**Gantry loader for compact CNC lathes**

**Who needs it**
- Dealers who sell compact gang-tool lathes to small turning shops. They fit the loader on site, to new or installed lathes.
- Shops want one operator to look after several lathes.

**Goals**
- 200 loaders a year.
- Load sawn, hot-rolled steel blanks, 30 mm diameter and 80 mm long. Carry parts up to 1 kg.
- Hold at least 30 blanks, refilled by hand at 650 to 900 mm above the floor.
- Exchange finished part for blank within 8 s, from hatch open to hatch free.
- Present each blank within 0.2 mm of the same place.

**The lathe**
- Spindle level, 780 mm above the floor; the chuck takes 30 mm of the blank.
- Flat roof at 1,260 mm, from 450 mm left to 500 mm right of the chuck's face. It bears 1 kN. A powered hatch will be cut to our outline.
- Free floor only to the right of the lathe: 900 mm wide, 1,300 mm deep. Ceiling 2,800 mm.
- Floors are uneven. Allow 3 mm each way to reach the spindle's line after fixing.

**Limits**
- 250 kg in all.
- 220 V single phase, 1,500 W; air at 6 bar.
- Coolant mist, chips, two shifts, parts of one to five minutes.
- Emergency stop to EN 60204-1, category 1, in one loop with the lathe. On a stop or power loss neither the machine's arm nor a part may fall. The dealer supplies the fence.

**Price**
- Dealer price under $9,000; our cost under $4,500.

**Our shop**
- A small machine builder with welding, turning, milling, grinding, sawing, sheet metal and painting. Local suppliers cast, forge, mould, extrude, cut gears, heat-treat and make circuit boards.

## Design

**Over the roof and into the chuck**

The roof and the chuck set the vertical travel. The hand must come down to a spindle at 780 mm, and must also carry an 80 mm blank across a roof at 1,260 mm. With the wrist's centre parked at 1,183 mm, the spindle lies 403 mm lower. A blank pointing down ends 163 mm under that centre, so crossing 250 mm higher leaves 1,183 + 250 - 163 = 1,270 mm, 10 mm over the roof. I give the ram -415 to +255 mm.

The carriage runs from -1,000 to +100 mm. That reaches the chuck, whose face is 900 mm left of the parked ram, and every blank beside the lathe.

A portal on two legs would be stiffer, but there is no floor left of the lathe. So one column stands on the right, under a 945 mm long bracket, and a light stay carries the beam's left end on the roof. The column is a 100 x 120 x 6 mm box section. With about 30 kg of carriage and ram at the chuck, 517 mm from the column's centre, the moment is 152 N m. The column's top then turns 0.00025 rad, which lowers the hand by about 0.13 mm without counting the stay. The same dip comes back every time and is taught out.

**Two hands on one slanted axis**

With one gripper, the spindle waits while the ram carries the finished part to the store and fetches a blank. At 800 mm/s vertically and 5 m/s² I get about 9 s, over the 8 s allowed. Two rams would solve that, but need a second vertical drive. I put two grippers on one ram instead.

Blanks stand upright in the store and lie level in the chuck. If the swivel axis leans 45 degrees and the grippers sit at right angles to each other, one points down while the other faces the chuck, and half a turn exchanges them. Two vertical moves of 0.98 s, four short moves of 0.2 s, a 1.2 s swivel and 0.2 s for the jaws make 4.2 s.

The swivel has only two positions, so the cost aim decides for a bought air actuator over another servo and reducer. It gives 2.2 N m. One 1 kg part, its centre 87 mm off the axis, asks 0.6 N m against its weight; two ask 0.08 N m to speed up.

Stopping is harder. With two 1 kg parts the inertia is about 0.018 kg m², and at 5.2 rad/s, twice the mean speed, that is 0.25 J. The actuator pushes another 2.2 x 5 / 48 = 0.23 J into the stop. Its own rubber dampers take only hundredths of a joule. I therefore place two 3 J shock absorbers outside it, 48 mm from the axis, and a hardened arm on the gripper block strikes them. They also set both end positions.

**Drives and guides**

For X, a ball screw of 20 mm lead would have to turn at 3,400 rpm for 1.13 m/s. A belt would do for X, but on Z it would stand between the brake and the hanging ram. Both axes get the same rack, 24-tooth pinion of module 1.5, 5:1 planetary gearbox and 400 W servo. The force is 1.27 x 5 x 0.95 / 0.018 = 335 N rated, and three times that at peak.

With one 1 kg part the ram weighs about 13 kg and needs 13 x (9.81 + 5) = 193 N. X needs about 160 N with friction. The Z motor's 1.3 N m brake holds 361 N against 128 N of weight.

The ram is an aluminium extrusion, 60 mm square. The same section in steel would add 7 kg and bring Z to about 300 N of its 335. At 200 loaders we use some 175 m a year, enough for our own section, with a thick back for the rail's threads and a rib that locates rail and rack.

Size 20 ball rails guide carriage, ram and store. Wheels on drawn track are cheaper, but their play works against 0.2 mm. The X rails sit on strips welded to a 120 x 80 x 5 mm steel beam. The beam is stress-relieved after welding, and both seats are milled in one clamping. An aluminium beam would avoid the furnace but costs more in this size.

The beam is bolted through slots. Push and pull screws move it 4 mm each way, plus the play in the holes, to find the spindle's line.

An unbraked X run carries ½ x 30 x 1.13² = 19 J, and I count 25 J, to cover the motor's inertia too. Polyurethane buffers rated 35 J take it, on plate stops. They give 12 mm, so the peak is about 2 x 25 / 0.012 = 4.2 kN. At a height of 1.6 m that puts some 93 MPa on the column's foot.

**The store**

Six rows of six nests at 50 mm fit a 294 mm pallet. The X axis chooses the column, so the pallet only has to move front to back. An air cylinder has two positions and I need six, so a 200 W servo turns a 12 x 10 ball screw through a belt. The pallet is acetal, routed. Its nests are 31.2 mm for hot-rolled bar, and they drain.

**How the pieces are made**

At 200 sets a year I do without casting patterns. The frame is laser-cut plate and sawn section in S235, welded, with only the working faces machined. Moving plates are milled 6061. Covers are folded sheet. Fingers and stop arm are milled 42CrMo4, hardened. Servos, gearboxes, rails, grippers, valves, chains and switches are bought.

**Lines, stopping, assembly**

Eight lines go up through the column and along the X chain. Seven air tubes and one cable go on through the Z chain and down inside the ram. A junction board on the carriage gathers the switches and feeds the valves, which keeps their separate leads out of the X chain.

On a stop, the relay vents the air supply and has the drives brake. At 1,005 N peak, 30 kg stops from full speed in about 0.03 s. If the torque and the Z brake's current went together, the ram would drop while the brake closes. The Z drive is therefore set to cut the brake's current as soon as the ram stands, and to hold the ram meanwhile. The relay removes the drives' torque after 0.3 s, which leaves the brake about 0.27 s to close. On a power loss only the charge left in the Z drive can hold the ram meanwhile. If it held nothing and the brake took 0.05 s, the ram would drop ½ x 9.81 x 0.05² = 0.012 m before the brake gripped and 0.49² / (2 x 17.9) = 0.007 m while it slowed. That is 19 mm, more than the blank's 10 mm over the roof, so the Z drive and its 24 V need a buffered supply until the brake has closed. The valves close both lines of each cylinder, so wrist and jaws stay put at first. That air leaks away, so the gripper's retaining spring must hold a 1 kg part alone, and against the sprung pusher's 10 N besides. A wrist stopped in mid-turn with one part then has 0.6 N m turning it down, and needs a lock.

The column is levelled and anchored first, then come bracket, beam, rails and carriage. The ram is built with its two blocks on the rail, and these are pushed against datum pins in reamed holes. The wrist, tray and control box follow. The carriage cover lifts off upward with the beam cover in place.

**Check against the brief**

- 1 kg parts: met for drives and swivel. The fingers hold diameters of about 26 to 33 mm; other parts need their own fingers and pallet, and may be no longer than 80 mm, to clear the roof. Grip is to be tested: after a half turn in 0.6 s the absorber would stop a 1 kg part at 46 m/s², which would tilt it with about 1.6 N m on average and perhaps 2.5 at peak, against an estimated 2.7 that the jaws hold. That margin is too thin, so the valve's throttles are set for a half turn of 1.2 s: at half the speed the peak is about 2.5 / 4 = 0.6 N m. But the slower the arm lands, the more the actuator's push counts: the absorbers feel 2 x (0.25 + 0.23) / 0.25² = 15 kg, and 2 x (0.06 + 0.23) / 0.126² = 37 kg if the arm lands at only the mean speed. The push alone makes 7 kg. A type for up to 15 kg would have nothing left, so I take one for 7 to 40 kg. Below 2.5 rad/s even that is left behind, so the landing speed must be measured.
- Store: met, 36 blanks of 30, pallet top at 760 mm, between 650 and 900.
- Exchange in 8 s: 4.2 s of motion; valve and switch delays and the chuck's own strokes to be tested.
- 0.2 mm: to be tested.
- Adjustment of 3 mm: met, 4 mm in the slots alone.
- Floor: met, about 735 mm of 900 beyond the lathe's end and 1,100 mm of 1,300 deep.
- Ceiling: met, 2,512 mm of 2,800 with the ram up.
- Hatch: its outline isn't drawn yet, and must be worked out from the path of ram, wrist, grippers and blanks.
- Roof's 1 kN: met in normal running, at about 0.6 kN. Missed beyond that: on a rigid roof, an X stop at peak force would put about 1.2 kN, and a run into the left buffer about 4 kN. The sheet gives, which lowers both; to be tested. A run into the right buffer pulls the roof up about as hard. The stay needs a preloaded spring that gives both ways, from 0.7 kN, clear of normal running, to 1 kN at most, its travel to be worked out; the column then takes the rest, as counted above.
- Mist, chips and two shifts: to be tested.
- Mass: met, the parts add up to about 193 kg of the 250; to be weighed.
- Power: met. X takes up to 160 x 1.13 = 181 W, Z 193 x 0.8 = 154 W, the tray 200 W and the 24 V supply 108 W. These 643 W stay under 1,500 W drawn even if 50% efficient; short peaks go higher.
- Stop category 1: arranged so, in one loop with the lathe through the inlet; the brake's timing is to be tested. The ram's drop on a power loss, up to 19 mm, is a miss until the supply is buffered, and then to be tested. A wrist stopped in mid-turn may turn down as its air leaks away, which is a miss until it has a lock. The ram's brake holds over 2.6 times the load, even with both grippers full; grip without air is to be tested.
- Cost: not costed; every piece must be priced against our $4,500 and the dealer's $9,000. The air swivel, the steel beam and the shared drive parts serve it.

Weak spots: the blank clears the roof by 10 mm, and by only 2 mm where the ram-up switch trips, so the ram must cross higher and the switch trip later. A level blank passes the pendant's arm by 2 mm at the edge of the pallet's zone; the arm must move toward the lathe. Over the pallet only the controller keeps the ram off the blanks, because the full stroke is needed at the chuck; a second lower limit, active only over the pallet, is to be worked out. With the beam moved right back, the open fingers pass a socket on the bracket by under 2 mm, so it must be sunk into the bracket. A run into an X buffer may pull 18 kN on each of two anchors, so the concrete must be checked.

The model that follows doesn't have the stay's spring, the buffered supply or the wrist's lock, and that holds up its release.

design.py (build123d, millimetres) builds the pieces and their assembly, and ends with product, the parts list, where each made piece names the folder of its shop programs. Its other words: bodies: what moves as one, the first standing still; joins: how the copies of a body hold; joints: a tree, each at 0 in the pose drawn; stops: copies that meet at the end of a range; loops: pins that close a linkage; couples: gears, screws, belts and cables; followers: pushed along until they touch; springs: their two ends; cables: drawn only; order: each copy with the way it comes from, and how far; show: about six seconds of the product at work; stands: false if it is held, hung or bolted down; mounted: what a wall, door or bench holds; carries: the load of its use; yearly: how many are made in a year; spec: the ratings, loads, sizes and flows of such a product; drives: what moves each axis; tools: tool points with their payload. Part 1 of 5:

FILE: design.py
"""Column-mounted gantry loader for a compact CNC lathe: X carriage, Z ram, 45 degree swivel wrist with two grippers, and an indexing pallet."""

import math
from functools import cache
from itertools import product as every
from typing import NamedTuple

from build123d import *


LEFT, RIGHT, FRONT, BACK, DOWN, UP = (Vector(v) for v in ((-1, 0, 0), (1, 0, 0), (0, -1, 0), (0, 1, 0), (0, 0, -1), (0, 0, 1)))

# ---------------------------------------------------------------- Standard parts
PITCH = {3: 0.5, 4: 0.7, 5: 0.8, 6: 1.0, 8: 1.25, 10: 1.5, 12: 1.75, 16: 2.0}
CLEARANCE = {3: 3.4, 4: 4.5, 5: 5.5, 6: 6.6, 8: 9, 10: 11, 12: 13.5, 16: 18}
COUNTERBORE = {3: 6.5, 4: 7.5, 5: 9.5, 6: 11, 8: 15}
CAP_HEAD = {3: (5.5, 2.5), 4: (7, 3), 5: (8.5, 4), 6: (10, 5), 8: (13, 6), 10: (16, 8), 12: (18, 10), 16: (24, 14)}  # ISO 4762: head, key
BUTTON_HEAD = {3: (5.7, 1.65, 2), 4: (7.6, 2.2, 2.5), 5: (9.5, 2.75, 3), 6: (10.5, 3.3, 4)}  # ISO 7380: head, height, key
CONE_HEAD = 2.24  # ISO 10642: head over thread
WASHER = {6: (6.4, 12, 1.6), 10: (10.5, 20, 2), 12: (13, 24, 2.5), 16: (17, 30, 3)}  # ISO 7089: bore, outside, thickness
CLINCH = {4: (7.9, 5.4), 5: (8.7, 6.4)}  # self-clinching nuts: body, shank
SLIP = 0.02  # taken off a pilot's diameter
PRESS, JOURNAL_FIT = 0.02, 0.005  # a hole that holds an m6 dowel is reamed this much under; a bearing's k5 journal is this much over
DOWEL_PLAY = 0.05  # holes that are pushed over two dowels are reamed this much over
LEAD_IN = 0.5  # chamfer of a seat or a shaft's end

RAIL_SECTION = [(10, 0), (10, 5), (7, 8), (7, 10.5), (10, 13.5), (10, 15.5), (8, 17.5)]  # half of a size 20 ball rail
RAIL_W, RAIL_H = 20, 17.5
RAIL_PITCH, RAIL_END, RAIL_PLAY = 60, 20, 0.05
BLOCK_L, BLOCK_W, BLOCK_H = 77.5, 44, 30  # size 20 square block
BLOCK_STEEL, BLOCK_SKIRT, BLOCK_SCREWS = 50.5, 4.6, (36, 32)
NIPPLE_D, NIPPLE_Z = 6, 24  # the lubrication elbow on a block's end
DATUM_PIN = 6

MODULE, PINION_TEETH, PRESSURE_ANGLE, BACKLASH = 1.5, 24, 20, 0.1
TOOTH_PITCH, PINION_R = math.pi * MODULE, MODULE * PINION_TEETH / 2
RACK_SIDE, RACK_SCREW_PITCH, RACK_SCREW_IN = 17, 125, 7

SERVO_SIDE, SERVO_PILOT, SERVO_CIRCLE, SERVO_FLANGE = 60, 50, 70, 8  # 60 mm servo flange
SERVO_SHAFT, SERVO_SHAFT_L, SERVO_PLUG = 14, 30, 16
SERVO_L, SMALL_SERVO_L = 70, 55  # 400 W and 200 W
BRAKE_L, ENCODER_L = 35, 25
GEAR_RATIO, GEARBOX_L, GEARBOX_SHAFT, GEARBOX_COLLAR = 5, 75, 16, 11  # size 60 planetary gearbox
KEY_W, KEY_TOP = 5, 10  # DIN 6885 key 5 x 5; its top from the shaft's axis

BUFFER_D, BUFFER_L, BUFFER_STUD, BUFFER_GIVE = 20, 25, 10, 12
X_BUFFER_D, X_BUFFER_L = 25, 30
SWITCH_D, SWITCH_PITCH, SWITCH_L, SWITCH_GAP = 8, 1.0, 26, 1  # short M8 x 1 inductive switch, 2 mm range
EARTH_WASHER, LUG, LUG_BORE = (8, 0.6), (8, 18, 0.8), 4.3  # M4 serrated washer; ring terminal: eye, reach, thickness
SEAL_SEAT = (5.2, 0.8)  # O-ring 3 x 1, squeezed by a fifth
GROMMET_WALL = 2.5

# ---------------------------------------------------------------- Travel, from the parked pose
X_RANGE, Z_RANGE, SWIVEL_RANGE = (-1000, 100), (-415, 255), (0, 180)
JAW_STROKE, PUSHER_STROKE, TRAY_STROKE = 4, 8, 300
LIMIT_AT = 3  # from the end of travel to where a limit switch trips
X_OVERRUN, Z_OVERRUN, TRAY_OVERRUN = 23, 15, 5  # and to the buffers; from full speed the axes stop in 19, 6 and 1
# X leaves the pallet's zone, or comes back to it, only while the ram is up: a gripped blank then clears the lathe's roof at 1260.
ZONE_FROM, RAM_UP_FROM = -163, 242  # the zone ends before a level blank reaches the pendant's arm
SPINDLE_HEIGHT, CHUCK_AWAY = 780, 900  # of the lathe: its chuck's face lies this far left of the parked ram
BLANK_D, BLANK_L, CHUCK_DEPTH, PUSH = 30, 80, 30, 4  # the work, and how far it presses the pusher in

# ---------------------------------------------------------------- Column
COLUMN_W, COLUMN_TOP = 100, 1265
COLUMN_D, COLUMN_WALL, COLUMN_R, COLUMN_Y = 120, 6, 12, 10
FOOT_W, FOOT_D, FOOT_T, ANCHOR_IN = 220, 300, 20, 30
ANCHOR_SLOT, LEVELLING_Y = (20, 10), 70  # width and travel; the foot is levelled on four screws, then grouted
GUSSET_L, GUSSET_H, GUSSET_T = 80, 140, 8
GUSSET_TOE, GUSSET_X = 15, 28
HEAD_T, HEAD_INSET, HEAD_WAY = 18, 3, 36
HEAD_SCREW_X, HEAD_SCREW_Y, HEAD_DOWEL = 30, 36, 10
PAD_W, PAD_H, PAD_T, PAD_Z = 70, 120, 16, 612  # seat of the tray bracket
BOX_WAY_D, BOX_WAY_Z = 50, 1085  # cables from the control box
AIR_WAY_D, AIR_WAY_Z = 36, 370  # air and oil lines
COLUMN_EARTH_Z = 1005

# ---------------------------------------------------------------- Beam bracket: z from the column's top
BRACKET_H = 240
LEFT_BELLY = [(-560, 220, 0), (-165, 133, 80), (-80, 0, 40), (-COLUMN_W / 2, 0, 0)]  # corners of the underside: x, z, radius
RIGHT_BELLY = [(COLUMN_W / 2, 0, 0), (68, 0, 30), (100, 28, 30), (225, 28, 30), (300, 181, 30), (385, 220, 0)]
CHEEK_T, BELLY_T, SOLE_T, DECK_T = 4, 3, 18, 11
RIB_T, RIB_WAY, DECK_WINDOW = 4, 40, (84, 98)
DECK_SETBACK = 3  # of its front edge: the lower X blocks pass it with the beam jacked right back
BRACKET_X = (LEFT_BELLY[0][0], RIGHT_BELLY[-1][0])
BRACKET_IN, CHEEK_H = COLUMN_D - 2 * CHEEK_T, BRACKET_H - DECK_T
HATCH_SOCKET_D, PRESSURE_SWITCH_D = 30, 16  # the wrist's absorbers and swivelling fingers pass them with the beam jacked right back
HATCH_SOCKET, HATCH_SOCKET_AT = (40, 44, HATCH_SOCKET_D), (-232, 194)
PRESSURE_SWITCH, PRESSURE_SWITCH_AT, PRESSURE_PLUG_X = (68, 60, PRESSURE_SWITCH_D), (-117, 177), 26

# ---------------------------------------------------------------- Beam and its cover: z from the beam's middle
COVER_L, COVER_LEFT, COVER_Z = 1520, -995, (-85, 95)
COVER_T, COVER_Y, COVER_LIP, COVER_RETURN = 1.5, -300, 15, 26
DRIP_L, DRIP_ANGLE = 88, 80  # the cover's lower flange
VENT_D, VENT_PITCH, VENT_COUNT, VENT_FIRST = 14, 28, (44, 6), (-923, -68)
WINDOW, WINDOW_AT, WINDOW_R = (196, 120), (404, 2), 8
PANE_T, PANE_LAP = 3, (10, 18)
END_T, END_Z, END_KNEE, CAP_T = 4, (-80, 90), -150, 10
BEAM_H, BEAM_D, BEAM_WALL, BEAM_R = 120, 80, 5, 10
BEAM_Z = COLUMN_TOP + BRACKET_H + BEAM_H / 2
COVER_X = (COVER_LEFT, COVER_LEFT + COVER_L)
BEAM_X = (COVER_X[0] + COVER_T + END_T + CAP_T, COVER_X[1] - COVER_T - END_T - CAP_T)
BEAM_SCREW_X, BEAM_SCREW_Y, ACCESS_D = (-500, -170, 70, 340), 16, 22
BEAM_SLOT = 8  # the beam slides and swings on the deck, to put the gripper on the spindle's line
JACK, JACK_X, JACK_GAP = (60, 20, 30), (-440, 280), 6  # two blocks behind it, each with a screw that pushes and one that pulls
JACK_SCREW_AT, JACK_FIXING_X = (8, 20), 22
RAIL_Z, X_RAIL_L, X_RAIL_X = 45, 1360, -205
X_RACK_TEETH, X_RACK_SHIFT, RACK_BACK_Z = 260, -96, 22  # the shift is in teeth from the parked pinion
STRIP_L, STRIP_X, STRIP_T, SHOULDER_H = 1440, -230, 9, 3
UPPER_STRIP_Z, LOWER_STRIP_Z = (5, 60), (-58, -28)
SEAT_Y = -BEAM_D / 2 - STRIP_T
X_STOP_T, X_STOP_REACH, X_STOP_BASE, X_STOP_KNEE = 20, 98, (70, 30), 22
X_STOP_SCREW_X, X_STOP_SCREW_Y = (4, 32, 60), 20
DOG, DOG_SCREW_X = (40, 15, 6), 12
ZONE_CAM_L = X_RANGE[1] + X_OVERRUN + BUFFER_GIVE - ZONE_FROM
STAY_W, STAY_Z = 20, (-297, 55)
STAY_D, STAY_FOOT, STAY_SLOT = 30, (70, 100, 8), 16  # it is shimmed and screwed to the lathe's roof once the beam is lined up
SENSOR, SENSOR_TILT = (62, 30, 36), 32
SENSOR_Y, SENSOR_ARM_T, SENSOR_ARM_Z = -250, 4, (-104, -35)

# ---------------------------------------------------------------- Carriage: x from the ram's axis, y from the plate's back, z from the beam's middle
RAM_X = 250
PLATE_X, PLATE_Z, PLATE_T, PLATE_R = (-163, 85), (-75, 215), 16, 7
PLATE_TOWER = (-78, 250)  # the plate is higher from here to the right
PLATE_WAY, PLATE_WAY_AT = (76, 24), (-88, 155)  # cable window
LEAD_WAY_D, LEAD_WAY_AT, DRIP_AT = 7, (78, 205), (36, 185)  # ways of the Z switches' leads, and of the pipe that oils the Z mesh
X_BLOCK_X, Z_BLOCK_Z, Z_RAIL_X = (-55, 45), (116, 208), -8
X_PINION, Z_PINION = (-128, RACK_BACK_Z - RACK_SIDE + MODULE - PINION_R), (49.5, 125)
NOTCH, MESH_SLOT = 66, 4
MOUNT, MOUNT_SCREWS = (66, 100, 10), (20, 42)  # gearbox plate
PINION_W, WASHER_D, WASHER_T = 18, 22, 4
NIP_GUARD_T, NIP_GUARD_FOOT, NIP_GUARD_Y, NIP_GUARD_H = 2, 42, (-19.5, 12.5), 28
PINION_HOOD, PINION_HOOD_T, PINION_HOOD_LIP, PINION_HOOD_X = (44, 46, 26.5), 1.5, 17, 10.5
ANVIL_X, ANVIL_Z, ANVIL_SCREW_Z = (53, 73), 183, (7, 51)  # its outline and screws count from the face that the buffer lands on
ANVIL_OUTLINE = [(0, -6), (0, 63), (-20, 63), (-37, 11), (-48, 0), (-92, 0), (-92, -42), (-40, -42), (-40, -33), (-13, -6)]
TOP_STOP, TOP_STOP_AT, TOP_STOP_SCREW_X, TOP_BUFFER_OUT = (36, 30, 25), (-56, 222), 11, 20
HOOD_Z = (-73, 226)  # carriage cover
HOOD_T, HOOD_Y, HOOD_TOP = 1.2, -195, 78
HOOD_TABS, HOOD_TAB = ((-65, 186), (45, 186)), 16  # left and right; the right wall begins above the raised wrist
HOOD_NOTCH_D = 32  # room in its walls for the X buffers to bulge
BRACKET_T, CHAIN_ARM_T = 4, 6  # the small angle brackets
SWITCH_X, SWITCH_Y = -90, (79, 54)  # X zone and X limit
SWITCH_SHELF_Z, SWITCH_SHELF_W = 82, 36
JUNCTION_BOX, JUNCTION_AT = (122, 82, 55), (-150, 160)
JUNCTION_WALL, JUNCTION_LID, JUNCTION_POST = 3, 5, 10
BOARD, BOARD_Z, BOARD_SCREW_IN, PLUG_H = (100, 70, 1.6), 8, 4.5, 11
TRUNK_PLUG, WRIST_PLUG, VALVE_PLUG = (0, -3), (-20, -27), (20, -27)  # on the board
SWITCH_PLUGS = [(x, 27) for x in (-32, -16, 0, 16, 32)]
ENTRIES = [(7, -3, 44), (5, -27, 38), (5, -14, 38), *((2.5, 26 - 6 * k, 30) for k in range(5))]  # cable, y and z in the box's lower wall
VALVES, VALVES_AT = (76, 46, 44), (-68, 66)
OILER, OILER_AT = (60, 16, 16), (-15, 84)
EARTH_AT = (Z_RAIL_X, 240)

# ---------------------------------------------------------------- Ram: z from its lower end
RAM_SIDE, RAM_R, RAM_Z, RAM_L, RAM_CAP_T = 60, 3, 1380, 872, 2
RAM_WALL, RAM_BACK_WALL, RAM_CORNER = 5, 8, 36
RAM_SCREWS, RAM_DOWEL = 45, 4
RAM_WAY, RAM_WAY_Z = (28, 76, 8), 285  # where the tubes go in: width, length, depth
Z_RAIL_L = 894  # flush with the cap, and past the ram's lower end: it fills both blocks with either buffer pressed in
Z_RAIL_Z = RAM_L + RAM_CAP_T - Z_RAIL_L / 2
Z_RAIL_SHIFT = RAM_L / 2 - Z_RAIL_Z  # its holes are centred on the ram
Z_RACK_TEETH, Z_RACK_SHIFT = 162, 16
RAM_RIB_X = (Z_RAIL_X + RAIL_W / 2, Z_PINION[0] - PINION_R + MODULE - RACK_SIDE)
RAM_STOP_T, RAM_STOP_LEGS, RAM_BUFFER_OUT = 10, (46, 60), 33  # angle 60 x 10, one leg cut back
RAM_STOP_W, RAM_STOP_Y, RAM_STOP_SCREW_Z = 46, -2, (-16, -40)
RAM_SIDE_SCREW_Y, RAM_SIDE_SCREW_DEPTH = 15, 14  # where the wall thickens toward its corners
BAR_THICK, BAR_L = 6, 305  # cam bar
BAR_OUT = RAM_STOP_T - BAR_THICK
BAR_W, TRACK_Y, BAR_SCREW_Z = 12, 11, (-15, -150, -290)  # the switches watch two tracks on the ram's side
RAM_LUG_T, RAM_LUG_FLANGE = 20, 16
RAM_LUG_OUTLINE = [(0, -24), (0, 30), (-10, 40), (-10, 50), (-36, 50), (-36, 30), (-RAM_LUG_FLANGE, 22), (-RAM_LUG_FLANGE, -24)]
RAM_Y = SEAT_Y - BLOCK_H - PLATE_T - BLOCK_H - RAM_SIDE / 2

# ---------------------------------------------------------------- Wrist: from the point where the axes of swivel and grippers cross
WRIST_Z, SWIVEL_TILT = 1183, 45
ADAPTER_W, ADAPTER_FLANGE, ADAPTER_EYES, ADAPTER_GAP = 48, 12, (96, 160), 3
ADAPTER_R = 10  # blend under the flange
ADAPTER_D, ADAPTER_BORE = 34, 20
ADAPTER_WAY, ADAPTER_WAY_Z = (22, 64), 141
RAIL_RELIEF = (22, 0.5)  # width and depth: the flange stands clear of the Z rail's end
WRIST_PLATE_X, WRIST_PLATE_Z, NOZZLE_X = (-94, 31), (20, 33), -86
WRIST_PLATE_W, WRIST_PLATE_R = 66, 4
WRIST_SCREW_X, WRIST_SCREW_Y, WRIST_DOWEL_Y = (-58, -41), 9, 12
WRIST_DOWEL_SLOT = (1, 9)  # travel and depth: one dowel stands in a slot, so both take the absorbers' blows without play
SWIVEL_W, SWIVEL_H, UNION_H = 58, 55, 72
SWIVEL_D, SWIVEL_PILOT, SWIVEL_FLANGE, SWIVEL_SCREWS = 84, 48, 44, (21, 26)
SWIVEL_TOP = WRIST_PLATE_Z[1] + SWIVEL_H
UNION_LID, UNION_LID_Z = (20, 4, 42), 33
SWIVEL_SHAFT, PISTON_X, PISTON_Z, SWIVEL_SWITCHES = 16, 15, SWIVEL_TOP - 22, (4, 50, 12)
FEED_D, FEED_CIRCLE, FEED_RINGS = 2, 10, (8, 16, 24, 32)  # air ways in the swivel's shaft, and their ring grooves in the union
HUB_HALF, HUB_TOP, HUB_NOSE = 27, 17, 35  # gripper block
HUB_RECESS, HUB_PIN, HUB_PIN_AT = 2, 4, (11, 13)
SOCKET_Y, SOCKET_L, M8_PLUG, M8_PLUG_OUT = 16, 6, (10, 25), (17, 20)  # M8 sockets on the flange; their plug, and its outlet's reach and depth
HUB_NOTCH, HUB_NOTCH_Z, HUB_NOTCH_R = 11, -20, 4  # room for the plugs
AIR_D, AIR_Y, AIR_OFF, AIR_UP = 2.5, 6, 14, 8  # air ways in the gripper block
HUB_SWING = 78  # the gripper block's corners are rounded to this diameter, to pass the absorbers' lugs
STOP_ARM, STOP_ARM_SEAT, STOP_ARM_SCREW_Y = (16, 78, 12), -29, 17  # it lies in a rebate of the gripper block
ABSORBER_R, ABSORBER_TURN, ABSORBER_Z = 48, 45, 11  # a shock absorber ends each half turn; both lie behind the gripper block
ABSORBER_D, ABSORBER_PITCH, ABSORBER_L, ABSORBER_STROKE = 10, 1.0, 30, 5  # short M10 x 1 shock absorber
ABSORBER_ROD, ABSORBER_HEAD, ABSORBER_NUT = (3, 15), (8, 3), (13, 3)  # diameter or flats, and length
ABSORBER_LUG, ABSORBER_LUG_FROM, ABSORBER_LUG_H = 15, 12, 17  # two square lugs under the wrist plate
LOBE_TIP_R, LOBE_BLEND = 2, 10  # the wrist plate's lobe carries them
GRIPPER_D, GRIPPER_L, GRIPPER_BOSS = 52, 34, (16, 9)
GRIPPER_CIRCLE, GRIPPER_SCREW_TURN, GRIPPER_PIN_Y = 42, 34, 13
JAW_X, JAW_Z, JAW_W, JAW_SCREW_X = (10, 36), (27, 37), 10, (26, 32.5)
FINGER_X, FINGER_L, FINGER_TIP, FINGER_BASE = (13, 37), 36, 8, 7
FINGER_LEAD, FINGER_R = 2, 2
GROOVE_DEPTH, GROOVE_PITCH, GROOVES, GROOVES_Z = 1, 2.2, 7, 24  # serration
STAR_Z, STAR_T, STAR_HUB, STAR_ARM, STAR_R = GRIPPER_L + PUSHER_STROKE, 7, 24, 9, 4  # pusher
STAR_PAD, STAR_RECESS, STAR_BORE = 18, (30, 3.5), (20, 14)  # its pad stands clear of the guides' heads, its recess of the jaws
GUIDE_D, GUIDE_PLAY = 4, 0.1
SPRING_D, SPRING_WIRE, SPRING_COILS, SPRING_FREE = 19, 1.2, 4, 29  # 0.9 N/mm: 6 N at rest, 10 N on a blank

# ---------------------------------------------------------------- Tray: x from its middle, z from the bed's top
TRAY_X, TRAY_Z = 215, 705
BED_W, BED_T, BED_R = 300, 20, 4
BED_Y, BED_WINDOW, BED_WINDOW_Y = (-560, 150), (130, 220), -410
BED_SCREW_X, BED_SCREW_Y = 68, (-225, -120, -15)
TRAY_RAIL_X, TRAY_RAIL_Y, TRAY_RAIL_L, TRAY_BLOCK_Y = 105, -190, 640, 95
RAIL_SEAT = (25, 2)  # a groove; each rail lies against its inner side
TABLE_SIDE, TABLE_T = 300, 12
TABLE_Y = -22  # at home the pallet's first row lies behind the ram, wherever the beam is jacked
FINGER_NOTCH, FINGER_NOTCH_R = (25, 80), 10  # the hands get under the pallet here
PALLET_SIDE, PALLET_T, PALLET_R = 294, 15, 8
PALLET_PIN, PALLET_PIN_X, PALLET_SLOT = 8, 100, 3  # one pin stands in a slot, for the pallet to grow
NEST_D, NEST_DEPTH, NEST_PITCH, NEST_COUNT = BLANK_D + 1.2, 10, 50, 6  # for hot-rolled bar, EN 10060
DRAIN_D, DRAIN_GROOVE = 10, (12, 2)
SCREW_D, SCREW_LEAD, SCREW_Z = 12, 10, 7.5
NUT_D, NUT_FLANGE, NUT_CIRCLE = 22, (40, 28, 8), 32
NUT_BLOCK_W, NUT_BLOCK_L, NUT_BLOCK_Z, NUT_BLOCK_Y = 96, 30, (-15, BLOCK_H - RAIL_SEAT[1]), 75
NUT_BLOCK_GROOVE, NUT_BLOCK_SCREWS, NUT_BLOCK_PLAY = (23, 31), (39.5, 8), 2  # it reaches the table round the screw cover
BED_SLOT_W, BED_SLOT_R, TRAY_BUFFER_AT = 102, 7, (34, -5)  # the nut block's buffers meet this slot's ends
BED_SLOT_Y = [NUT_BLOCK_Y + way * (NUT_BLOCK_L / 2 + TRAY_OVERRUN + BUFFER_L) - end for way, end in ((-1, TRAY_STROKE), (1, 0))]
TRAY_SWITCH_Y = [NUT_BLOCK_Y + way * (NUT_BLOCK_L / 2 + LIMIT_AT) - end for way, end in ((-1, TRAY_STROKE), (1, 0))]
SCREW_COVER_W, SCREW_COVER_T, SCREW_COVER_Z, SCREW_COVER_SCREW_X = 56, 1.2, (15, 24), 19
SCREW_COVER_LIP, SCREW_COVER_SCREW_Y = 16, (-6, 4)  # a lip shuts the belt guard above the rear plate; the screws count from the bed's ends
FRONT_PLATE_W, BEARING_PLATE_T, BEARING_PLATE_SCREW_X = 120, 12, 38
BEARING_PLATE_TOP, BED_DOWEL, BED_DOWEL_X = SCREW_COVER_Z[1], 5, 24
BED_DOWEL_DEPTHS = (8, 12)  # front and rear; the rear dowels stand out less than the buffer's room in the slot
BED_NOTCH = (32, 8)  # room for the front bearing to go in and to float
REAR_PLATE = [(-50, BEARING_PLATE_TOP), (50, BEARING_PLATE_TOP), (50, -22), (-8, -164), (-80, -164), (-80, -92)]
FRONT_BEARING, REAR_BEARING, RETAINER = (8, 22, 7), (10, 26, 8), (48, 32, 3)  # 608 and 6000
BELT_CENTRES, BELT_LEAN, BELT_W, BELT_T = 137.5, 18, 10, 2  # HTD 375-5M
PULLEY_TEETH, PULLEY_D, PULLEY_FLANGE, PULLEY_COLLAR = 20, 30.7, (35, 1.5), 8
PULLEY_HUBS = (14.5, 28)  # the screw's pulley bears on the bearing's inner ring; the motor's has its set screw in the hub
BELT_SLOT, NUT_SLOT, PILOT_PLAY = 4, (8.2, 6.5), 0.4  # the servo slides to tension the belt; slots keep its nuts from turning
GUARD, GUARD_T, GUARD_LIP = (56, 194, 30), 1.2, (30, 13)
SADDLE_T, SADDLE_W, SADDLE_Y = 8, 220, (-255, 10)
SADDLE_TONGUE, SADDLE_WINDOW, SADDLE_WINDOW_Y = (40, 106), (90, 135), -158  # the tongue holds the home switch; chips fall through the window
TRAY_RIB, TRAY_RIB_T, TRAY_RIB_X = (175, 75, 30), 6, 95  # length, root and tip
ARM_T, ARM_SLOT, ARM_WAY_D, ARM_WAY_Z = 10, 4, 12, 650
ARM_TOP = TRAY_Z - BED_T - SADDLE_T
ARM_OUTLINE = [(-40, ARM_TOP), (345, ARM_TOP), (345, 640), (295, 604), (145, 592), (105, 556), (75, 494), (40, 494), (5, 548), (-40, 548)]

# ---------------------------------------------------------------- Air housing and pendant on the column
HOUSING_RIGHT, HOUSING_TOP, HOUSING_LOW = 112, 412, (288, 335)
HOUSING_T, HOUSING_Y, HOUSING_LAP = 2, -295, 60
PUMP, PUMP_AT = (100, 110, 70), (38, -222)
REGULATOR, REGULATOR_AT, GAUGE_PORT = (40, 40, 72), (70, -135), (-30, -12, -18)  # the dump valve is coupled to the regulator's back
AIR_BODY_H, AIR_PORT_Z, DUMP_COIL = 32, -18, (22, 30, 30)
OIL_WAY, OIL_WAY_D = (-15, -125), 24
PENDANT, PENDANT_LEAN = (130, 200, 42), 5
CRADLE, CRADLE_Z = (70, 80, 14), 985
HOOK, HOOK_LOOP = (40, 22, 4), (6, 14, 4)  # the cradle's tongue; post, height and bar of the loop on the pendant's back
PENDANT_ARM_Z, PENDANT_LOW = (990, 1135), 940
PENDANT_ARM_T, PENDANT_DIP, PENDANT_Y = 4, (45, 70), -285
PENDANT_ARM_X, PENDANT_SCREW_X = -82, 16  # it stands clear of a level blank over the pallet's first row

# ---------------------------------------------------------------- Control box, behind the column and the tray: u runs backward, v upward, w out of the panel
PANEL_T, PANEL_RIM, PANEL_Y, PANEL_Z = 4, 5, 360, 850
PANEL_EAR, PANEL_EAR_Y, PANEL_SCREW_Y = 80, -35, (-20, 40)  # two ears reach the column
BOX_T, BOX_U, BOX_V, BOX_D, BOX_RIB = 1.5, 160, 310, 102, 30  # roof and floor run on to the column as ribs
OPENING, DOOR, DOOR_GAP, DOOR_SCREWS = (256, 570), (312, 610), 7, (144, 180)
GASKET_W, GASKET_T, GASKET_R = 10, 10, 4  # the door's rim squeezes it by 30%
GASKET = [side + 2 * GASKET_W + 2 for side in OPENING]
EAR = (16, 14, 2)  # of each unit on the panel
DRIVE, DRIVE_AT = (120, 150, 45), [(66, 190), (66, 5), (66, -180)]
CONTROLLER, CONTROLLER_AT = (96, 100, 35), (-68, 105)
SUPPLY, SUPPLY_AT = (97, 129, 30), (-68, -42)
RELAY, RELAY_AT = (23, 90, 60), (-114, -190)
CONTACTOR, CONTACTOR_AT = (45, 70, 56), [(-76, -190), (-27, -190)]
BREAKER, BREAKER_AT = (36, 80, 60), (-26, 226)
EARTH_BAR, EARTH_BAR_AT = (30, 60, 16), (-100, 226)
PANEL_EARTH, DOOR_EARTH = (-65, 195), (60, -110)
FAN, FAN_U = (60, 15, 50), -110  # side, depth, screw pitch
FILTER, FILTER_WAY, FILTER_V = (70, 8), 56, 240
GLAND_D, GLAND_BORE, GLAND_U, GLAND_W = 20, 7, (-45, 51, 83, -13, 115), 28
TWIN_BORE, TWIN_PITCH = 2.5, 4  # the last gland's insert has a hole for each tray switch's lead
INLET_D, INLET_L, INLET_U = 40, 40, -100
ENTRY_CABLES = (7, 4, 6, 4, 7, 4, 8, 4, 6, 4, 3, 3)  # their diameters


class Chain(NamedTuple):
    """An energy chain. It leaves its fixed end along `way` and turns toward `side` in four joints."""

    name: str
    pitch: float
    height: float
    width: float
    wall: float
    start: Vector
    way: Vector
    side: Vector
    before: int  # straight links before the bend, as parked
    links: int
    bundle: float  # height of the cables in it
    gain: int  # 1 if the joint's travel lengthens the fixed run, -1 if it shortens it


LINK_BEND, LINK_BACK = 54, 0.5  # degrees that a link turns each way; its back stop keeps the Z chain standing
LINK_PLAY, BAR_T = 0.15, 3
X_CHAIN = Chain("X", 50, 38, 70, 2.8, Vector(-290, 83, 1602), LEFT, UP, 2, 16, 8, -1)
Z_CHAIN = Chain("Z", 38, 30, 38, 2.4, Vector(111.5, RAM_Y, 1780), UP, RIGHT, 7, 17, 14, 1)
TROUGH_T, TROUGH_X, TROUGH_W, TROUGH_WALLS, CHAIN_LIFT = 1.5, (-955, -215), 84, (36, 18), 0.5


# ---------------------------------------------------------------- Holes: one pattern serves the piece, its mate, its screws and its program
class Holes(NamedTuple):
    name: str
    up: Vector  # out of the face
    at: list  # the mouths
    d: float
    depth: float
    kind: str = "drilled"  # or tapped, reamed, bored
    through: bool = True
    screw: float = 0  # the screw that passes
    sunk: float = 0  # depth of the counterbore
    cone: bool = False  # countersunk
    pitch: float = 0
    lead: float = 0  # lead-in chamfer
    point: float = 0  # angle of the drill's point at the bottom; 180 leaves it flat

    @property
    def core(self):
        """Size and depth of the drill before the tap or reamer."""
        return round(self.d - (self.pitch or 0.2) + 0.001, 1), self.depth + 1.5 * self.pitch + 0.5


def both(size):
    return -size, size


def spread(count, pitch, middle=0):
    return [middle + (k - (count - 1) / 2) * pitch for k in range(count)]


def grid(x, y, z):
    """A point for every choice among the values given."""
    return [Vector(p) for p in every(*(v if isinstance(v, (list, tuple)) else [v] for v in (x, y, z)))]


def polar(radius, degrees, z=0):
    return Vector(radius * math.cos(math.radians(degrees)), radius * math.sin(math.radians(degrees)), z)


def frame(origin, z, x=None):
    return Plane(origin, x_dir=x, z_dir=z).location


def point(place, *p):
    return (place * Pos(Vector(*p))).position


def heading(place, way):
    return point(place, way) - place.position


def clearance(name, up, at, screw, depth, sunk=0, cone=False):
    return Holes(name, up, at, CLEARANCE[screw], depth, screw=screw, sunk=sunk, cone=cone)


def tapped(name, up, at, d, depth, through=True, pitch=0):
    return Holes(name, up, at, d, depth, "tapped", through, pitch=pitch or PITCH[d])


def reamed(name, up, at, d, depth, through=True):
    return Holes(name, up, at, d, depth, "reamed", through, lead=LEAD_IN)


def bored(name, up, at, d, depth, through=True):
    return Holes(name, up, at, d, depth, "bored", through, lead=LEAD_IN)


def tight(holes):
    """The pattern in the piece that holds the dowels."""
    return holes._replace(d=holes.d - PRESS)


def easy(holes):
    """The pattern in the piece that is pushed over the dowels."""
    return holes._replace(d=holes.d + DOWEL_PLAY)


def seal_seats(ports):
    return ports._replace(name="O-ring seats", d=SEAL_SEAT[0], depth=SEAL_SEAT[1], point=180)


def seen(holes, places, there, along=0):
    """The pattern of the pieces at `places`, moved along its axis, as the piece at `there` sees it."""
    places = [there.inverse() * p for p in (places if isinstance(places, list) else [places])]
    return holes._replace(up=heading(places[0], holes.up), at=[point(p, a + holes.up * along) for p in places for a in holes.at])


def under(holes, places, there, depth, through=True, gap=0):
    """The tapped holes under a pattern of clearance holes."""
    h = seen(holes, places, there, -holes.depth - gap)
    return tapped(h.name, h.up, h.at, h.screw, depth, through)


def over(holes, places, there, depth, sunk=0, cone=False):
    """The clearance holes over a pattern of tapped holes."""
    h = seen(holes, places, there, depth)
    return clearance(h.name, h.up, h.at, h.d, depth, sunk, cone)


# ---------------------------------------------------------------- Where things stand
COLUMN = Pos(0, COLUMN_Y, 0)
BRACKET = COLUMN * Pos(0, 0, COLUMN_TOP)
BEAM = Pos(0, 0, BEAM_Z)
CARRIAGE = Pos(RAM_X, SEAT_Y - BLOCK_H, BEAM_Z)
RAM = Pos(RAM_X, RAM_Y, RAM_Z)
WRIST = Pos(RAM_X, RAM_Y, WRIST_Z)
SWIVEL = WRIST * Rot(0, SWIVEL_TILT, 0)
TRAY = Pos(TRAY_X, 0, TRAY_Z)
TABLE = TRAY * Pos(0, TABLE_Y, NUT_BLOCK_Z[1])
PALLET = TABLE * Pos(0, 0, TABLE_T)
PANEL = frame((-COLUMN_W / 2, PANEL_Y, PANEL_Z), RIGHT, BACK)

GUSSETS = [COLUMN * Pos(x, 0, FOOT_T) * Rot(0, 0, turn) * Pos(0, COLUMN_D / 2, 0) for x in both(GUSSET_X) for turn in (0, 180)]
PAD = COLUMN * frame((0, -COLUMN_D / 2, PAD_Z), FRONT, RIGHT)
CHEEKS = [BRACKET * Pos(0, y, 0) for y in (-BRACKET_IN / 2, COLUMN_D / 2)]
RIBS = [BRACKET * Pos(x, 0, SOLE_T) for x in both((COLUMN_W - RIB_T) / 2)]
DECK = BRACKET * Pos(0, 0, BRACKET_H)
HATCH_SOCKET_PLACE, PRESSURE_SWITCH_PLACE = (BRACKET * frame((x, -COLUMN_D / 2, z), FRONT, RIGHT) for x, z in (HATCH_SOCKET_AT, PRESSURE_SWITCH_AT))
CAPS = [BEAM * Pos(x, 0, 0) for x in (BEAM_X[0] - CAP_T / 2, BEAM_X[1] + CAP_T / 2)]
END_PLATES = [BEAM * Pos(x, 0, 0) for x in (BEAM_X[0] - CAP_T - END_T / 2, BEAM_X[1] + CAP_T + END_T / 2)]
STAY = END_PLATES[0] * Pos(-(END_T + STAY_W) / 2, 0, 0)
STAY_FOOT_PLACE = STAY * Pos(0, 0, STAY_Z[0])
SENSOR_ARM = END_PLATES[1] * Pos(END_T / 2, SENSOR_Y, SENSOR_ARM_Z[0])
SENSOR_PLACE = SENSOR_ARM * Rot(0, SENSOR_TILT, 0) * Pos(SENSOR[0] / 2 + 8, 0, 0)
PANE = BEAM * frame((WINDOW_AT[0], COVER_Y + COVER_T, WINDOW_AT[1]), BACK, LEFT)
STRIP = BEAM * frame((STRIP_X, -BEAM_D / 2, 0), FRONT, RIGHT)
X_RAILS = [BEAM * frame((X_RAIL_X, SEAT_Y, z), FRONT, RIGHT) for z in both(RAIL_Z)]
X_BLOCKS = [CARRIAGE * frame((x, BLOCK_H, z), FRONT, way) for x, way in zip(X_BLOCK_X, (RIGHT, LEFT)) for z in both(RAIL_Z)]
X_RACK = BEAM * frame((RAM_X + X_PINION[0] + X_RACK_SHIFT * TOOTH_PITCH, SEAT_Y, X_PINION[1] + PINION_R), FRONT, LEFT)
X_STOPS = [BEAM * Pos(RAM_X + edge + end + way * (X_OVERRUN + X_BUFFER_L), 0, (BEAM_H + X_STOP_T) / 2) * Rot(0, turn, 0) for edge, end, way, turn in zip(PLATE_X, X_RANGE, (-1, 1), (0, 180))]
JACKS = [BEAM * Pos(x, BEAM_D / 2 + JACK_GAP, -BEAM_H / 2) for x in JACK_X]
X_DOGS = [CARRIAGE * Pos(SWITCH_X + end + way * (LIMIT_AT + DOG[0] / 2), SWITCH_Y[1], BEAM_H / 2) for end, way in zip(X_RANGE, (-1, 1))]
ZONE_CAM = CARRIAGE * Pos(SWITCH_X + ZONE_FROM + ZONE_CAM_L / 2, SWITCH_Y[0], BEAM_H / 2)

GEARBOXES = [CARRIAGE * frame((X_PINION[0], 0, X_PINION[1]), BACK, LEFT), CARRIAGE * frame((Z_PINION[0], -PLATE_T, Z_PINION[1]), FRONT, RIGHT)]
PINIONS = [g * Pos(0, 0, GEARBOX_COLLAR) for g in GEARBOXES]
WASHERS = [p * Pos(0, 0, PINION_W) for p in PINIONS]
X_SERVO, Z_SERVO = (g * Pos(0, 0, -GEARBOX_L) for g in GEARBOXES)
Z_BLOCKS = [CARRIAGE * frame((Z_RAIL_X, -PLATE_T - BLOCK_H, z), BACK, way) for z, way in zip(Z_BLOCK_Z, (UP, DOWN))]
ANVIL = CARRIAGE * Pos(ANVIL_X[0], -PLATE_T, ANVIL_Z)
TOP_STOP_PLACE = CARRIAGE * Pos(TOP_STOP_AT[0], -PLATE_T, TOP_STOP_AT[1])
PINION_HOOD_PLACE = GEARBOXES[1] * Pos(PINION_HOOD_X, 0, MOUNT[2])
NIP_GUARD = GEARBOXES[0] * Pos(MOUNT[0] / 2, 0, 0)
OILER_PLACE = CARRIAGE * frame((OILER_AT[0], 0, OILER_AT[1]), BACK, LEFT)
SWITCH_SHELF = CARRIAGE * Pos(SWITCH_X, 0, SWITCH_SHELF_Z)

Z_RAIL = RAM * frame((Z_RAIL_X, RAM_SIDE / 2, Z_RAIL_Z), BACK, UP)
Z_RACK = RAM * frame((Z_PINION[0] - PINION_R, RAM_SIDE / 2, BEAM_Z + Z_PINION[1] - RAM_Z + Z_RACK_SHIFT * TOOTH_PITCH), BACK, UP)

RAM_CAP = RAM * Pos(0, 0, RAM_L)
RAM_STOP = Pos(RAM_X + RAM_SIDE / 2, RAM_Y + RAM_STOP_Y, ANVIL.position.Z - Z_RANGE[0] + Z_OVERRUN + BUFFER_L)
RAM_LUG = Pos(RAM_X - RAM_SIDE / 2, RAM_Y, TOP_STOP_PLACE.position.Z - BUFFER_L - Z_RANGE[1] - Z_OVERRUN)
CAM_BAR = RAM_STOP * Pos(BAR_OUT, -TRACK_Y, RAM_STOP_T - RAM_STOP_LEGS[1])
# The Z limit switch sees the ram stop's leg at the bottom and a dog at the top; the ram-up switch, under it, sees that dog first.
Z_LIMIT_Z = RAM_STOP_T - RAM_STOP_LEGS[1] + BUFFER_L + Z_OVERRUN - LIMIT_AT
Z_DOG_TOP = Z_LIMIT_Z - Z_RANGE[1] - LIMIT_AT
Z_DOG = frame((CAM_BAR.position.X, RAM_STOP.position.Y + TRACK_Y, ANVIL.position.Z + Z_DOG_TOP - DOG[0] / 2), RIGHT, UP)
Z_SWITCH_AT = [(RAM_STOP.position.Y + y - ANVIL.position.Y, z) for y, z in ((-TRACK_Y, Z_LIMIT_Z), (TRACK_Y, Z_LIMIT_Z), (TRACK_Y, Z_DOG_TOP + RAM_UP_FROM))]
SWITCHES = [  # X zone, X limit; ram down, Z limit, ram up; tray out, tray home
    *(CARRIAGE * Pos(SWITCH_X, y, BEAM_H / 2 + DOG[2] + SWITCH_GAP) for y in SWITCH_Y),
    *(ANVIL * frame((RAM_SIDE / 2 + RAM_STOP_T + SWITCH_GAP - ANVIL_X[0], *at), RIGHT) for at in Z_SWITCH_AT),
    *(TRAY * frame((0, y, NUT_BLOCK_Z[0] - SWITCH_GAP), DOWN) for y in TRAY_SWITCH_Y),
]

GRIPPERS = [SWIVEL * Rot(0, 0, turn) * Rot(0, -SWIVEL_TILT, 0) * frame((0, 0, -HUB_HALF), DOWN, LEFT) for turn in (0, 180)]
JAWS = [g * Rot(0, 0, turn) for g in GRIPPERS for turn in (0, 120, 240)]
FINGERS = [j * Pos(0, 0, JAW_Z[1]) for j in JAWS]
GUIDE_AT = [polar(GRIPPER_CIRCLE / 2, turn, GRIPPER_L) for turn in (60, 180, 300)]
STAR = GRIPPERS[0] * Pos(0, 0, STAR_Z)
NOZZLE = SWIVEL * Pos(NOZZLE_X, 0, WRIST_PLATE_Z[1])
SOCKETS = [frame((0, way.Y * SOCKET_Y, HUB_TOP - HUB_RECESS), DOWN, way) for way in (FRONT, BACK)]
M8_PLUGS = [SWIVEL * socket for socket in SOCKETS]


def at_absorber(side, out, back, z=0):
    """A point of the swivel's frame by the left (-1) or right (1) absorber: out from the swivel's axis, and back toward the absorber's tail."""
    return polar(out, 90 - side * ABSORBER_TURN, z) + polar(back, 90 + side * (90 - ABSORBER_TURN))


STOP_ARM_PLACE = SWIVEL * Pos(STOP_ARM_SEAT - STOP_ARM[0] / 2, 0, HUB_TOP - STOP_ARM[2])
STOP_ARM_END = Vector(STOP_ARM_SEAT - STOP_ARM[0] / 2, (STOP_ARM[1] - STOP_ARM[0]) / 2)  # centre of its round end
ABSORBER_NOSE = STOP_ARM_END.dot(at_absorber(-1, 0, 1)) + STOP_ARM[0] / 2 + ABSORBER_HEAD[1]
ABSORBER_LUG_TO = ABSORBER_LUG_FROM + ABSORBER_LUG
ABSORBERS = [SWIVEL * frame(at_absorber(side, ABSORBER_R, ABSORBER_NOSE, ABSORBER_Z), at_absorber(side, 0, -1), UP) for side in both(1)]
PLUNGERS_OUT = (0, ABSORBER_STROKE)  # as parked, the stop arm holds the left one in
PLUNGERS = [absorber * Pos(0, 0, out) for absorber, out in zip(ABSORBERS, PLUNGERS_OUT)]
ABSORBER_NUTS = [SWIVEL * frame(at_absorber(side, ABSORBER_R, ABSORBER_LUG_TO, ABSORBER_Z), at_absorber(side, 0, 1), at_absorber(side, 1, 0)) for side in both(1)]

ARM = COLUMN * Pos(0, -COLUMN_D / 2 - PAD_T, PAD_Z)
SADDLE = TRAY * Pos(0, 0, -BED_T)
TRAY_RIBS = [Pos(TRAY_X + x, ARM.position.Y - ARM_T, ARM_TOP) for x in both(TRAY_RIB_X)]
TRAY_RAILS = [TRAY * frame((x, TRAY_RAIL_Y, -RAIL_SEAT[1]), UP, BACK) for x in both(TRAY_RAIL_X)]
TRAY_BLOCKS = [TRAY * frame((x, TABLE_Y + way.Y * TRAY_BLOCK_Y, -RAIL_SEAT[1]), UP, way) for x in both(TRAY_RAIL_X) for way in (FRONT, BACK)]
FRONT_PLATE, REAR_PLATE_PLACE = TRAY * frame((0, BED_Y[0], 0), FRONT, RIGHT), TRAY * Pos(0, BED_Y[1], 0)
SCREW = TRAY * frame((0, BED_Y[1] + BEARING_PLATE_T, SCREW_Z), BACK, LEFT)
SCREW_L = BED_Y[1] - BED_Y[0] + BEARING_PLATE_T
BEARINGS = [SCREW * Pos(0, 0, -SCREW_L - FRONT_BEARING[2]), SCREW * Pos(0, 0, -REAR_BEARING[2])]
NUT_BLOCK_PLACE = TRAY * Pos(0, NUT_BLOCK_Y, 0)
NUT = NUT_BLOCK_PLACE * frame((0, -NUT_BLOCK_L / 2, SCREW_Z), FRONT, RIGHT)
BELT = SCREW * Rot(0, 0, BELT_LEAN)
PULLEYS = [SCREW, BELT * Pos(0, -BELT_CENTRES, 0) * Rot(0, 0, -BELT_LEAN)]
TRAY_SERVO = PULLEYS[1] * Pos(0, 0, -BEARING_PLATE_T)
GUARD_PLACE = BELT * Pos(0, -BELT_CENTRES / 2, 0)
PULLEY_MID = PULLEY_COLLAR + PULLEY_FLANGE[1] + BELT_W / 2 + 0.5
PULLEY_L = 2 * PULLEY_MID - PULLEY_COLLAR
PULLEY_WASHER = SCREW * Pos(0, 0, PULLEY_L)
PULLEY_FLATS = (REAR_BEARING[0] / 2 - 1, SERVO_SHAFT / 2 + 2)  # where the set screws bear: the screw's flat, the servo's key

HOUSING = COLUMN * Pos(0, 0, HOUSING_TOP)
PUMP_PLACE, REGULATOR_PLACE = HOUSING * Pos(*PUMP_AT, 0), HOUSING * Pos(*REGULATOR_AT, -HOUSING_T)
DUMP_VALVE = REGULATOR_PLACE * Pos(0, REGULATOR[1], 0)
PENDANT_ARM = COLUMN * Pos(PENDANT_ARM_X, -COLUMN_D / 2, PENDANT_ARM_Z[0])
CRADLE_PLACE = frame((PENDANT_ARM.position.X + PENDANT_ARM_T, PENDANT_Y, CRADLE_Z), RIGHT, BACK)
PENDANT_PLACE = CRADLE_PLACE * Pos(0, 0, CRADLE[2]) * Rot(PENDANT_LEAN, 0, 0)
DEVICES = [
    *((DRIVE, at) for at in DRIVE_AT),
    (CONTROLLER, CONTROLLER_AT), (SUPPLY, SUPPLY_AT), (RELAY, RELAY_AT), (BREAKER, BREAKER_AT), (EARTH_BAR, EARTH_BAR_AT),
    *((CONTACTOR, at) for at in CONTACTOR_AT),
]
FAN_PLACE = PANEL * frame((FAN_U, -BOX_V, BOX_D / 2), BACK, RIGHT)
FILTERS = [PANEL * frame((FAN_U, -BOX_V - BOX_T, BOX_D / 2), FRONT, RIGHT), PANEL * frame((BOX_U, FILTER_V, BOX_D / 2), RIGHT, BACK)]
GLANDS = [PANEL * frame((u, -BOX_V - BOX_T, GLAND_W), FRONT, RIGHT) for u in GLAND_U]
INLET = PANEL * frame((INLET_U, BOX_V + BOX_T, BOX_D / 2), BACK, RIGHT)
ENTRY = PANEL * frame((-BOX_U, BOX_WAY_Z - PANEL_Z, COLUMN_W / 2), LEFT, UP)
RISERS = [polar(13, 36 * k) for k in range(10)] + [polar(4, 120 * k) for k in (1, 2, 3)]  # places in the bundle that goes up the column


def chain_turns(chain, travel=0):
    """The angle at each pin of a chain when its joint has moved by `travel`."""
    rolled, phase = divmod(chain.gain * travel / (2 * chain.pitch), 1)
    ahead, across = 2 * phase - 1, 1 + math.sqrt(2)
    low, high = 40, LINK_BEND
    for _ in range(50):
        bend = (low + high) / 2
        chord = math.sin(math.radians(2 * bend)) / math.sin(math.radians(bend / 2))
        low, high = (bend, high) if chord > math.hypot(ahead, across) else (low, bend)
    first = math.degrees(math.atan2(across, ahead)) - 1.5 * bend
    turns = [0] * (chain.before + int(rolled)) + [first, bend, bend, bend, 180 - 3 * bend - first]
    return (turns + [0] * chain.links)[: chain.links + 1]


def chain_places(chain):
    """The fixed end, each link and the moving end, each at the pin where it begins."""
    places = [frame(chain.start, chain.side, chain.way)]
    for k, turn in enumerate(chain_turns(chain)):
        places.append(places[-1] * Pos(chain.pitch * (k > 0), 0, 0) * Rot(0, -turn, 0))
    return places


def chain_end_holes(chain, way):
    return clearance("chain end screws", UP, grid(way * (chain.height / 2 + 16), both(chain.width / 2 - 12), BAR_T - chain.height / 2), 4, BAR_T, cone=True)


X_LINKS, Z_LINKS = chain_places(X_CHAIN), chain_places(Z_CHAIN)
TROUGH = Pos(sum(TROUGH_X) / 2, BEAM_D / 2, X_CHAIN.start.Z - X_CHAIN.height / 2 - CHAIN_LIFT - TROUGH_T)
CHAIN_ARM = Pos(X_LINKS[-1].position.X + X_CHAIN.height / 2 + 16, CARRIAGE.position.Y, X_LINKS[-1].position.Z + X_CHAIN.height / 2 + CHAIN_LIFT)
CHAIN_WEB = Pos(Z_CHAIN.start.X - Z_CHAIN.height / 2 - CHAIN_LIFT, CARRIAGE.position.Y - PLATE_T, BEAM_Z)
VALVES_PLACE = CHAIN_WEB * frame((0, VALVES_AT[0] + PLATE_T, VALVES_AT[1]), RIGHT, BACK)
JUNCTION = CHAIN_WEB * frame((0, JUNCTION_AT[0] + PLATE_T, JUNCTION_AT[1]), RIGHT, UP)
BOARD_PLACE = JUNCTION * Pos(0, 0, BOARD_Z)
Z_END_LIFT = RAM_X - RAM_SIDE / 2 - Z_LINKS[-1].position.X - Z_CHAIN.height / 2


# ---------------------------------------------------------------- Hole patterns of the bought parts
def rail_holes(length, shift=0):
    return clearance("rail screws", UP, grid(spread(round((length - 2 * RAIL_END) / RAIL_PITCH) + 1, RAIL_PITCH, shift), 0, RAIL_H), 5, RAIL_H, sunk=8.5)


def rack_holes(teeth):
    return clearance("rack screws", UP, grid(spread(round(teeth * TOOTH_PITCH / RACK_SCREW_PITCH), RACK_SCREW_PITCH), MODULE - RACK_SIDE + RACK_SCREW_IN, RACK_SIDE), 6, RACK_SIDE, sunk=9)


def servo_circle(z):
    return [polar(SERVO_CIRCLE / 2, turn, z) for turn in (45, 135, 225, 315)]


def ear_holes(size):
    return clearance("device screws", UP, grid(0, both(size[1] / 2 + EAR[1] / 2), EAR[2]), 4, EAR[2])


BLOCK_THREADS = tapped("guide block screws", UP, grid(both(BLOCK_SCREWS[0] / 2), both(BLOCK_SCREWS[1] / 2), BLOCK_H), 5, 6, False)
SERVO_HOLES = clearance("servo screws", DOWN, servo_circle(-SERVO_FLANGE), 5, SERVO_FLANGE)
GEARBOX_THREADS = [tapped("gearbox screws", UP, servo_circle(0), 5, 10, False), under(SERVO_HOLES, X_SERVO, GEARBOXES[0], 10, False)]
SHAFT_THREAD = tapped("end screw", UP, grid(0, 0, GEARBOX_COLLAR + PINION_W - 0.5), 5, 12, False)
HATCH_SOCKET_HOLES = clearance("hatch socket screws", UP, grid(both(13), 0, HATCH_SOCKET[2]), 4, HATCH_SOCKET[2], sunk=HATCH_SOCKET[2] - 8)
PRESSURE_SWITCH_HOLES = clearance("pressure switch screws", UP, grid(-8, both(20), PRESSURE_SWITCH[2]), 4, PRESSURE_SWITCH[2], sunk=PRESSURE_SWITCH[2] - 8)
PLUG_HOLE = clearance("plug screw", RIGHT, grid(PRESSURE_SWITCH[0] / 2, 0, PRESSURE_SWITCH[2] / 2), 3, 16, sunk=4)
PLUG_THREAD = under(PLUG_HOLE, Pos(), Pos(), 6, False)
SENSOR_THREADS = tapped("sensor screws", UP, grid(both(14), 0, 0), 3, 7, False)
VALVE_HOLES = clearance("manifold screws", UP, grid(both(VALVES[0] / 2 - 5), 0, 16), 4, 16)
OILER_HOLES = clearance("oil distributor screws", UP, grid(both(OILER[0] / 2 - 5), 0, OILER[2]), 4, OILER[2])
SWIVEL_THREADS = tapped("actuator screws", DOWN, grid(both(SWIVEL_SCREWS[0]), both(SWIVEL_SCREWS[1]), WRIST_PLATE_Z[1]), 5, 11, False)
UNION_HOLES = clearance("union screws", UP, grid(both(SWIVEL_W / 2 - 7), both(SWIVEL_W / 2 - 7), SWIVEL_TOP + UNION_H), 4, UNION_H, sunk=UNION_H - 12)
UNION_SEAT = under(UNION_HOLES, Pos(), Pos(), 10, False)
UNION_LID_HOLES = clearance("lid screws", FRONT, grid(UNION_LID[0] / 2, -SWIVEL_W / 2 - UNION_LID[1], spread(2, 32, SWIVEL_TOP + UNION_LID_Z)), 3, UNION_LID[1], cone=True)
UNION_THREADS = under(UNION_LID_HOLES, Pos(), Pos(), 6, False)
SWIVEL_SWITCH_HOLES = clearance("switch screws", RIGHT, grid(SWIVEL_W / 2 + SWIVEL_SWITCHES[0], both(16), PISTON_Z), 3, SWIVEL_SWITCHES[0], cone=True)
SWIVEL_SWITCH_THREADS = under(SWIVEL_SWITCH_HOLES, Pos(), Pos(), 4.5, False)
JUNCTION_POSTS = grid(*(both((side - JUNCTION_POST) / 2) for side in JUNCTION_BOX[:2]), 0)
JUNCTION_LID_HOLES = clearance("lid screws", UP, [p + UP * JUNCTION_BOX[2] for p in JUNCTION_POSTS], 4, JUNCTION_LID)
BOARD_HOLES = clearance("board screws", UP, grid(both(BOARD[0] / 2 - BOARD_SCREW_IN), both(BOARD[1] / 2 - BOARD_SCREW_IN), BOARD[2]), 3, BOARD[2])._replace(d=3.2)
JUNCTION_THREADS = [tapped("junction box screws", DOWN, JUNCTION_POSTS, 4, 8, False), under(JUNCTION_LID_HOLES, Pos(), Pos(), 8, False), under(BOARD_HOLES, BOARD_PLACE, JUNCTION, 5, False)]
FLANGE_THREAD = tapped("hub screw", DOWN, grid(0, 0, HUB_TOP - HUB_RECESS), 8, 16, False)
GRIPPER_HOLES = clearance("gripper screws", UP, [polar(GRIPPER_CIRCLE / 2, GRIPPER_SCREW_TURN + turn, GRIPPER_L) for turn in (0, 120, 240)], 4, GRIPPER_L, sunk=GRIPPER_L - 18)
GRIPPER_THREADS = tapped("pusher guides", UP, GUIDE_AT, 3, 7, False)
JAW_THREADS = tapped("finger screws", UP, grid(JAW_SCREW_X, 0, JAW_Z[1]), 3, 6.5, False)
SCREW_END_THREAD = tapped("end screw", UP, grid(0, 0, PULLEY_L - 0.5), 5, 12, False)
NUT_HOLES = clearance("ball nut screws", UP, [polar(NUT_CIRCLE / 2, turn, NUT_FLANGE[2]) for turn in (30, 150, 210, 330)], 4, NUT_FLANGE[2])
PUMP_HOLES = clearance("pump screws", UP, grid(both(30), both(PUMP[1] / 2 + 7), 4), 5, 4)
REGULATOR_THREADS = tapped("regulator screws", UP, grid(both(12), 0, 0), 4, 8, False)
CRADLE_THREADS = tapped("cradle screws", DOWN, grid(both(22), 0, 0), 4, 9, False)
FAN_THREADS = tapped("fan screws", DOWN, grid(both(FAN[2] / 2), both(FAN[2] / 2), 0), 4, FAN[1])
FILTER_HOLES = clearance("filter screws", UP, grid(both(FAN[2] / 2), both(FAN[2] / 2), FILTER[1]), 4, FILTER[1])
PULLEY_THREADS = [tapped("set screw", BACK, grid(0, d / 2, z), 4, d / 2 - flat) for d, z, flat in zip((PULLEY_D, PULLEY_HUBS[1]), (PULLEY_MID, PULLEY_COLLAR / 2), PULLEY_FLATS)]

# ---------------------------------------------------------------- Hole patterns of the made pieces
ANCHOR_SLOTS = clearance("anchor bolts", UP, grid(both(FOOT_W / 2 - ANCHOR_IN), both(FOOT_D / 2 - ANCHOR_IN), FOOT_T), 16, FOOT_T)._replace(d=ANCHOR_SLOT[0])
LEVELLING_HOLES = tapped("levelling screws", UP, grid(both(FOOT_W / 2 - ANCHOR_IN), both(LEVELLING_Y), FOOT_T), 16, FOOT_T)
COLUMN_DOWELS = reamed("dowels", DOWN, grid(0, both(HEAD_SCREW_Y), 0), HEAD_DOWEL, SOLE_T)
SOLE_HOLES = [
    clearance("column screws", UP, grid(both(HEAD_SCREW_X), spread(3, HEAD_SCREW_Y), SOLE_T), 12, SOLE_T),
    easy(COLUMN_DOWELS),
]
HEAD_HOLES = [under(SOLE_HOLES[0], BRACKET, BRACKET, HEAD_T), tight(COLUMN_DOWELS)._replace(up=UP, depth=HEAD_T)]
PAD_HOLES = tapped("tray bracket screws", UP, grid(both(PAD_W / 2 - 15), both(PAD_H / 2 - 20), PAD_T), 12, PAD_T)
ARM_SLOTS = over(PAD_HOLES, PAD, ARM, ARM_T)
ARM_WAY = Holes("lead way", FRONT, grid(TRAY_X, -ARM_T, ARM_WAY_Z - PAD_Z), ARM_WAY_D, ARM_T)
CHEEK_HOLES = [under(HATCH_SOCKET_HOLES, HATCH_SOCKET_PLACE, CHEEKS[0], CHEEK_T), under(PRESSURE_SWITCH_HOLES, PRESSURE_SWITCH_PLACE, CHEEKS[0], CHEEK_T)]
CHEEK_WAYS = Holes("cable and tube ways", FRONT, [Vector(x + off, -CHEEK_T, z) for (x, z), off in ((HATCH_SOCKET_AT, 0), (PRESSURE_SWITCH_AT, 0), (PRESSURE_SWITCH_AT, PRESSURE_PLUG_X))], 14, CHEEK_T)

BEAM_SLOTS = clearance("beam screws", UP, grid(BEAM_SCREW_X, both(BEAM_SCREW_Y), BEAM_WALL - BEAM_H / 2), 10, BEAM_WALL)
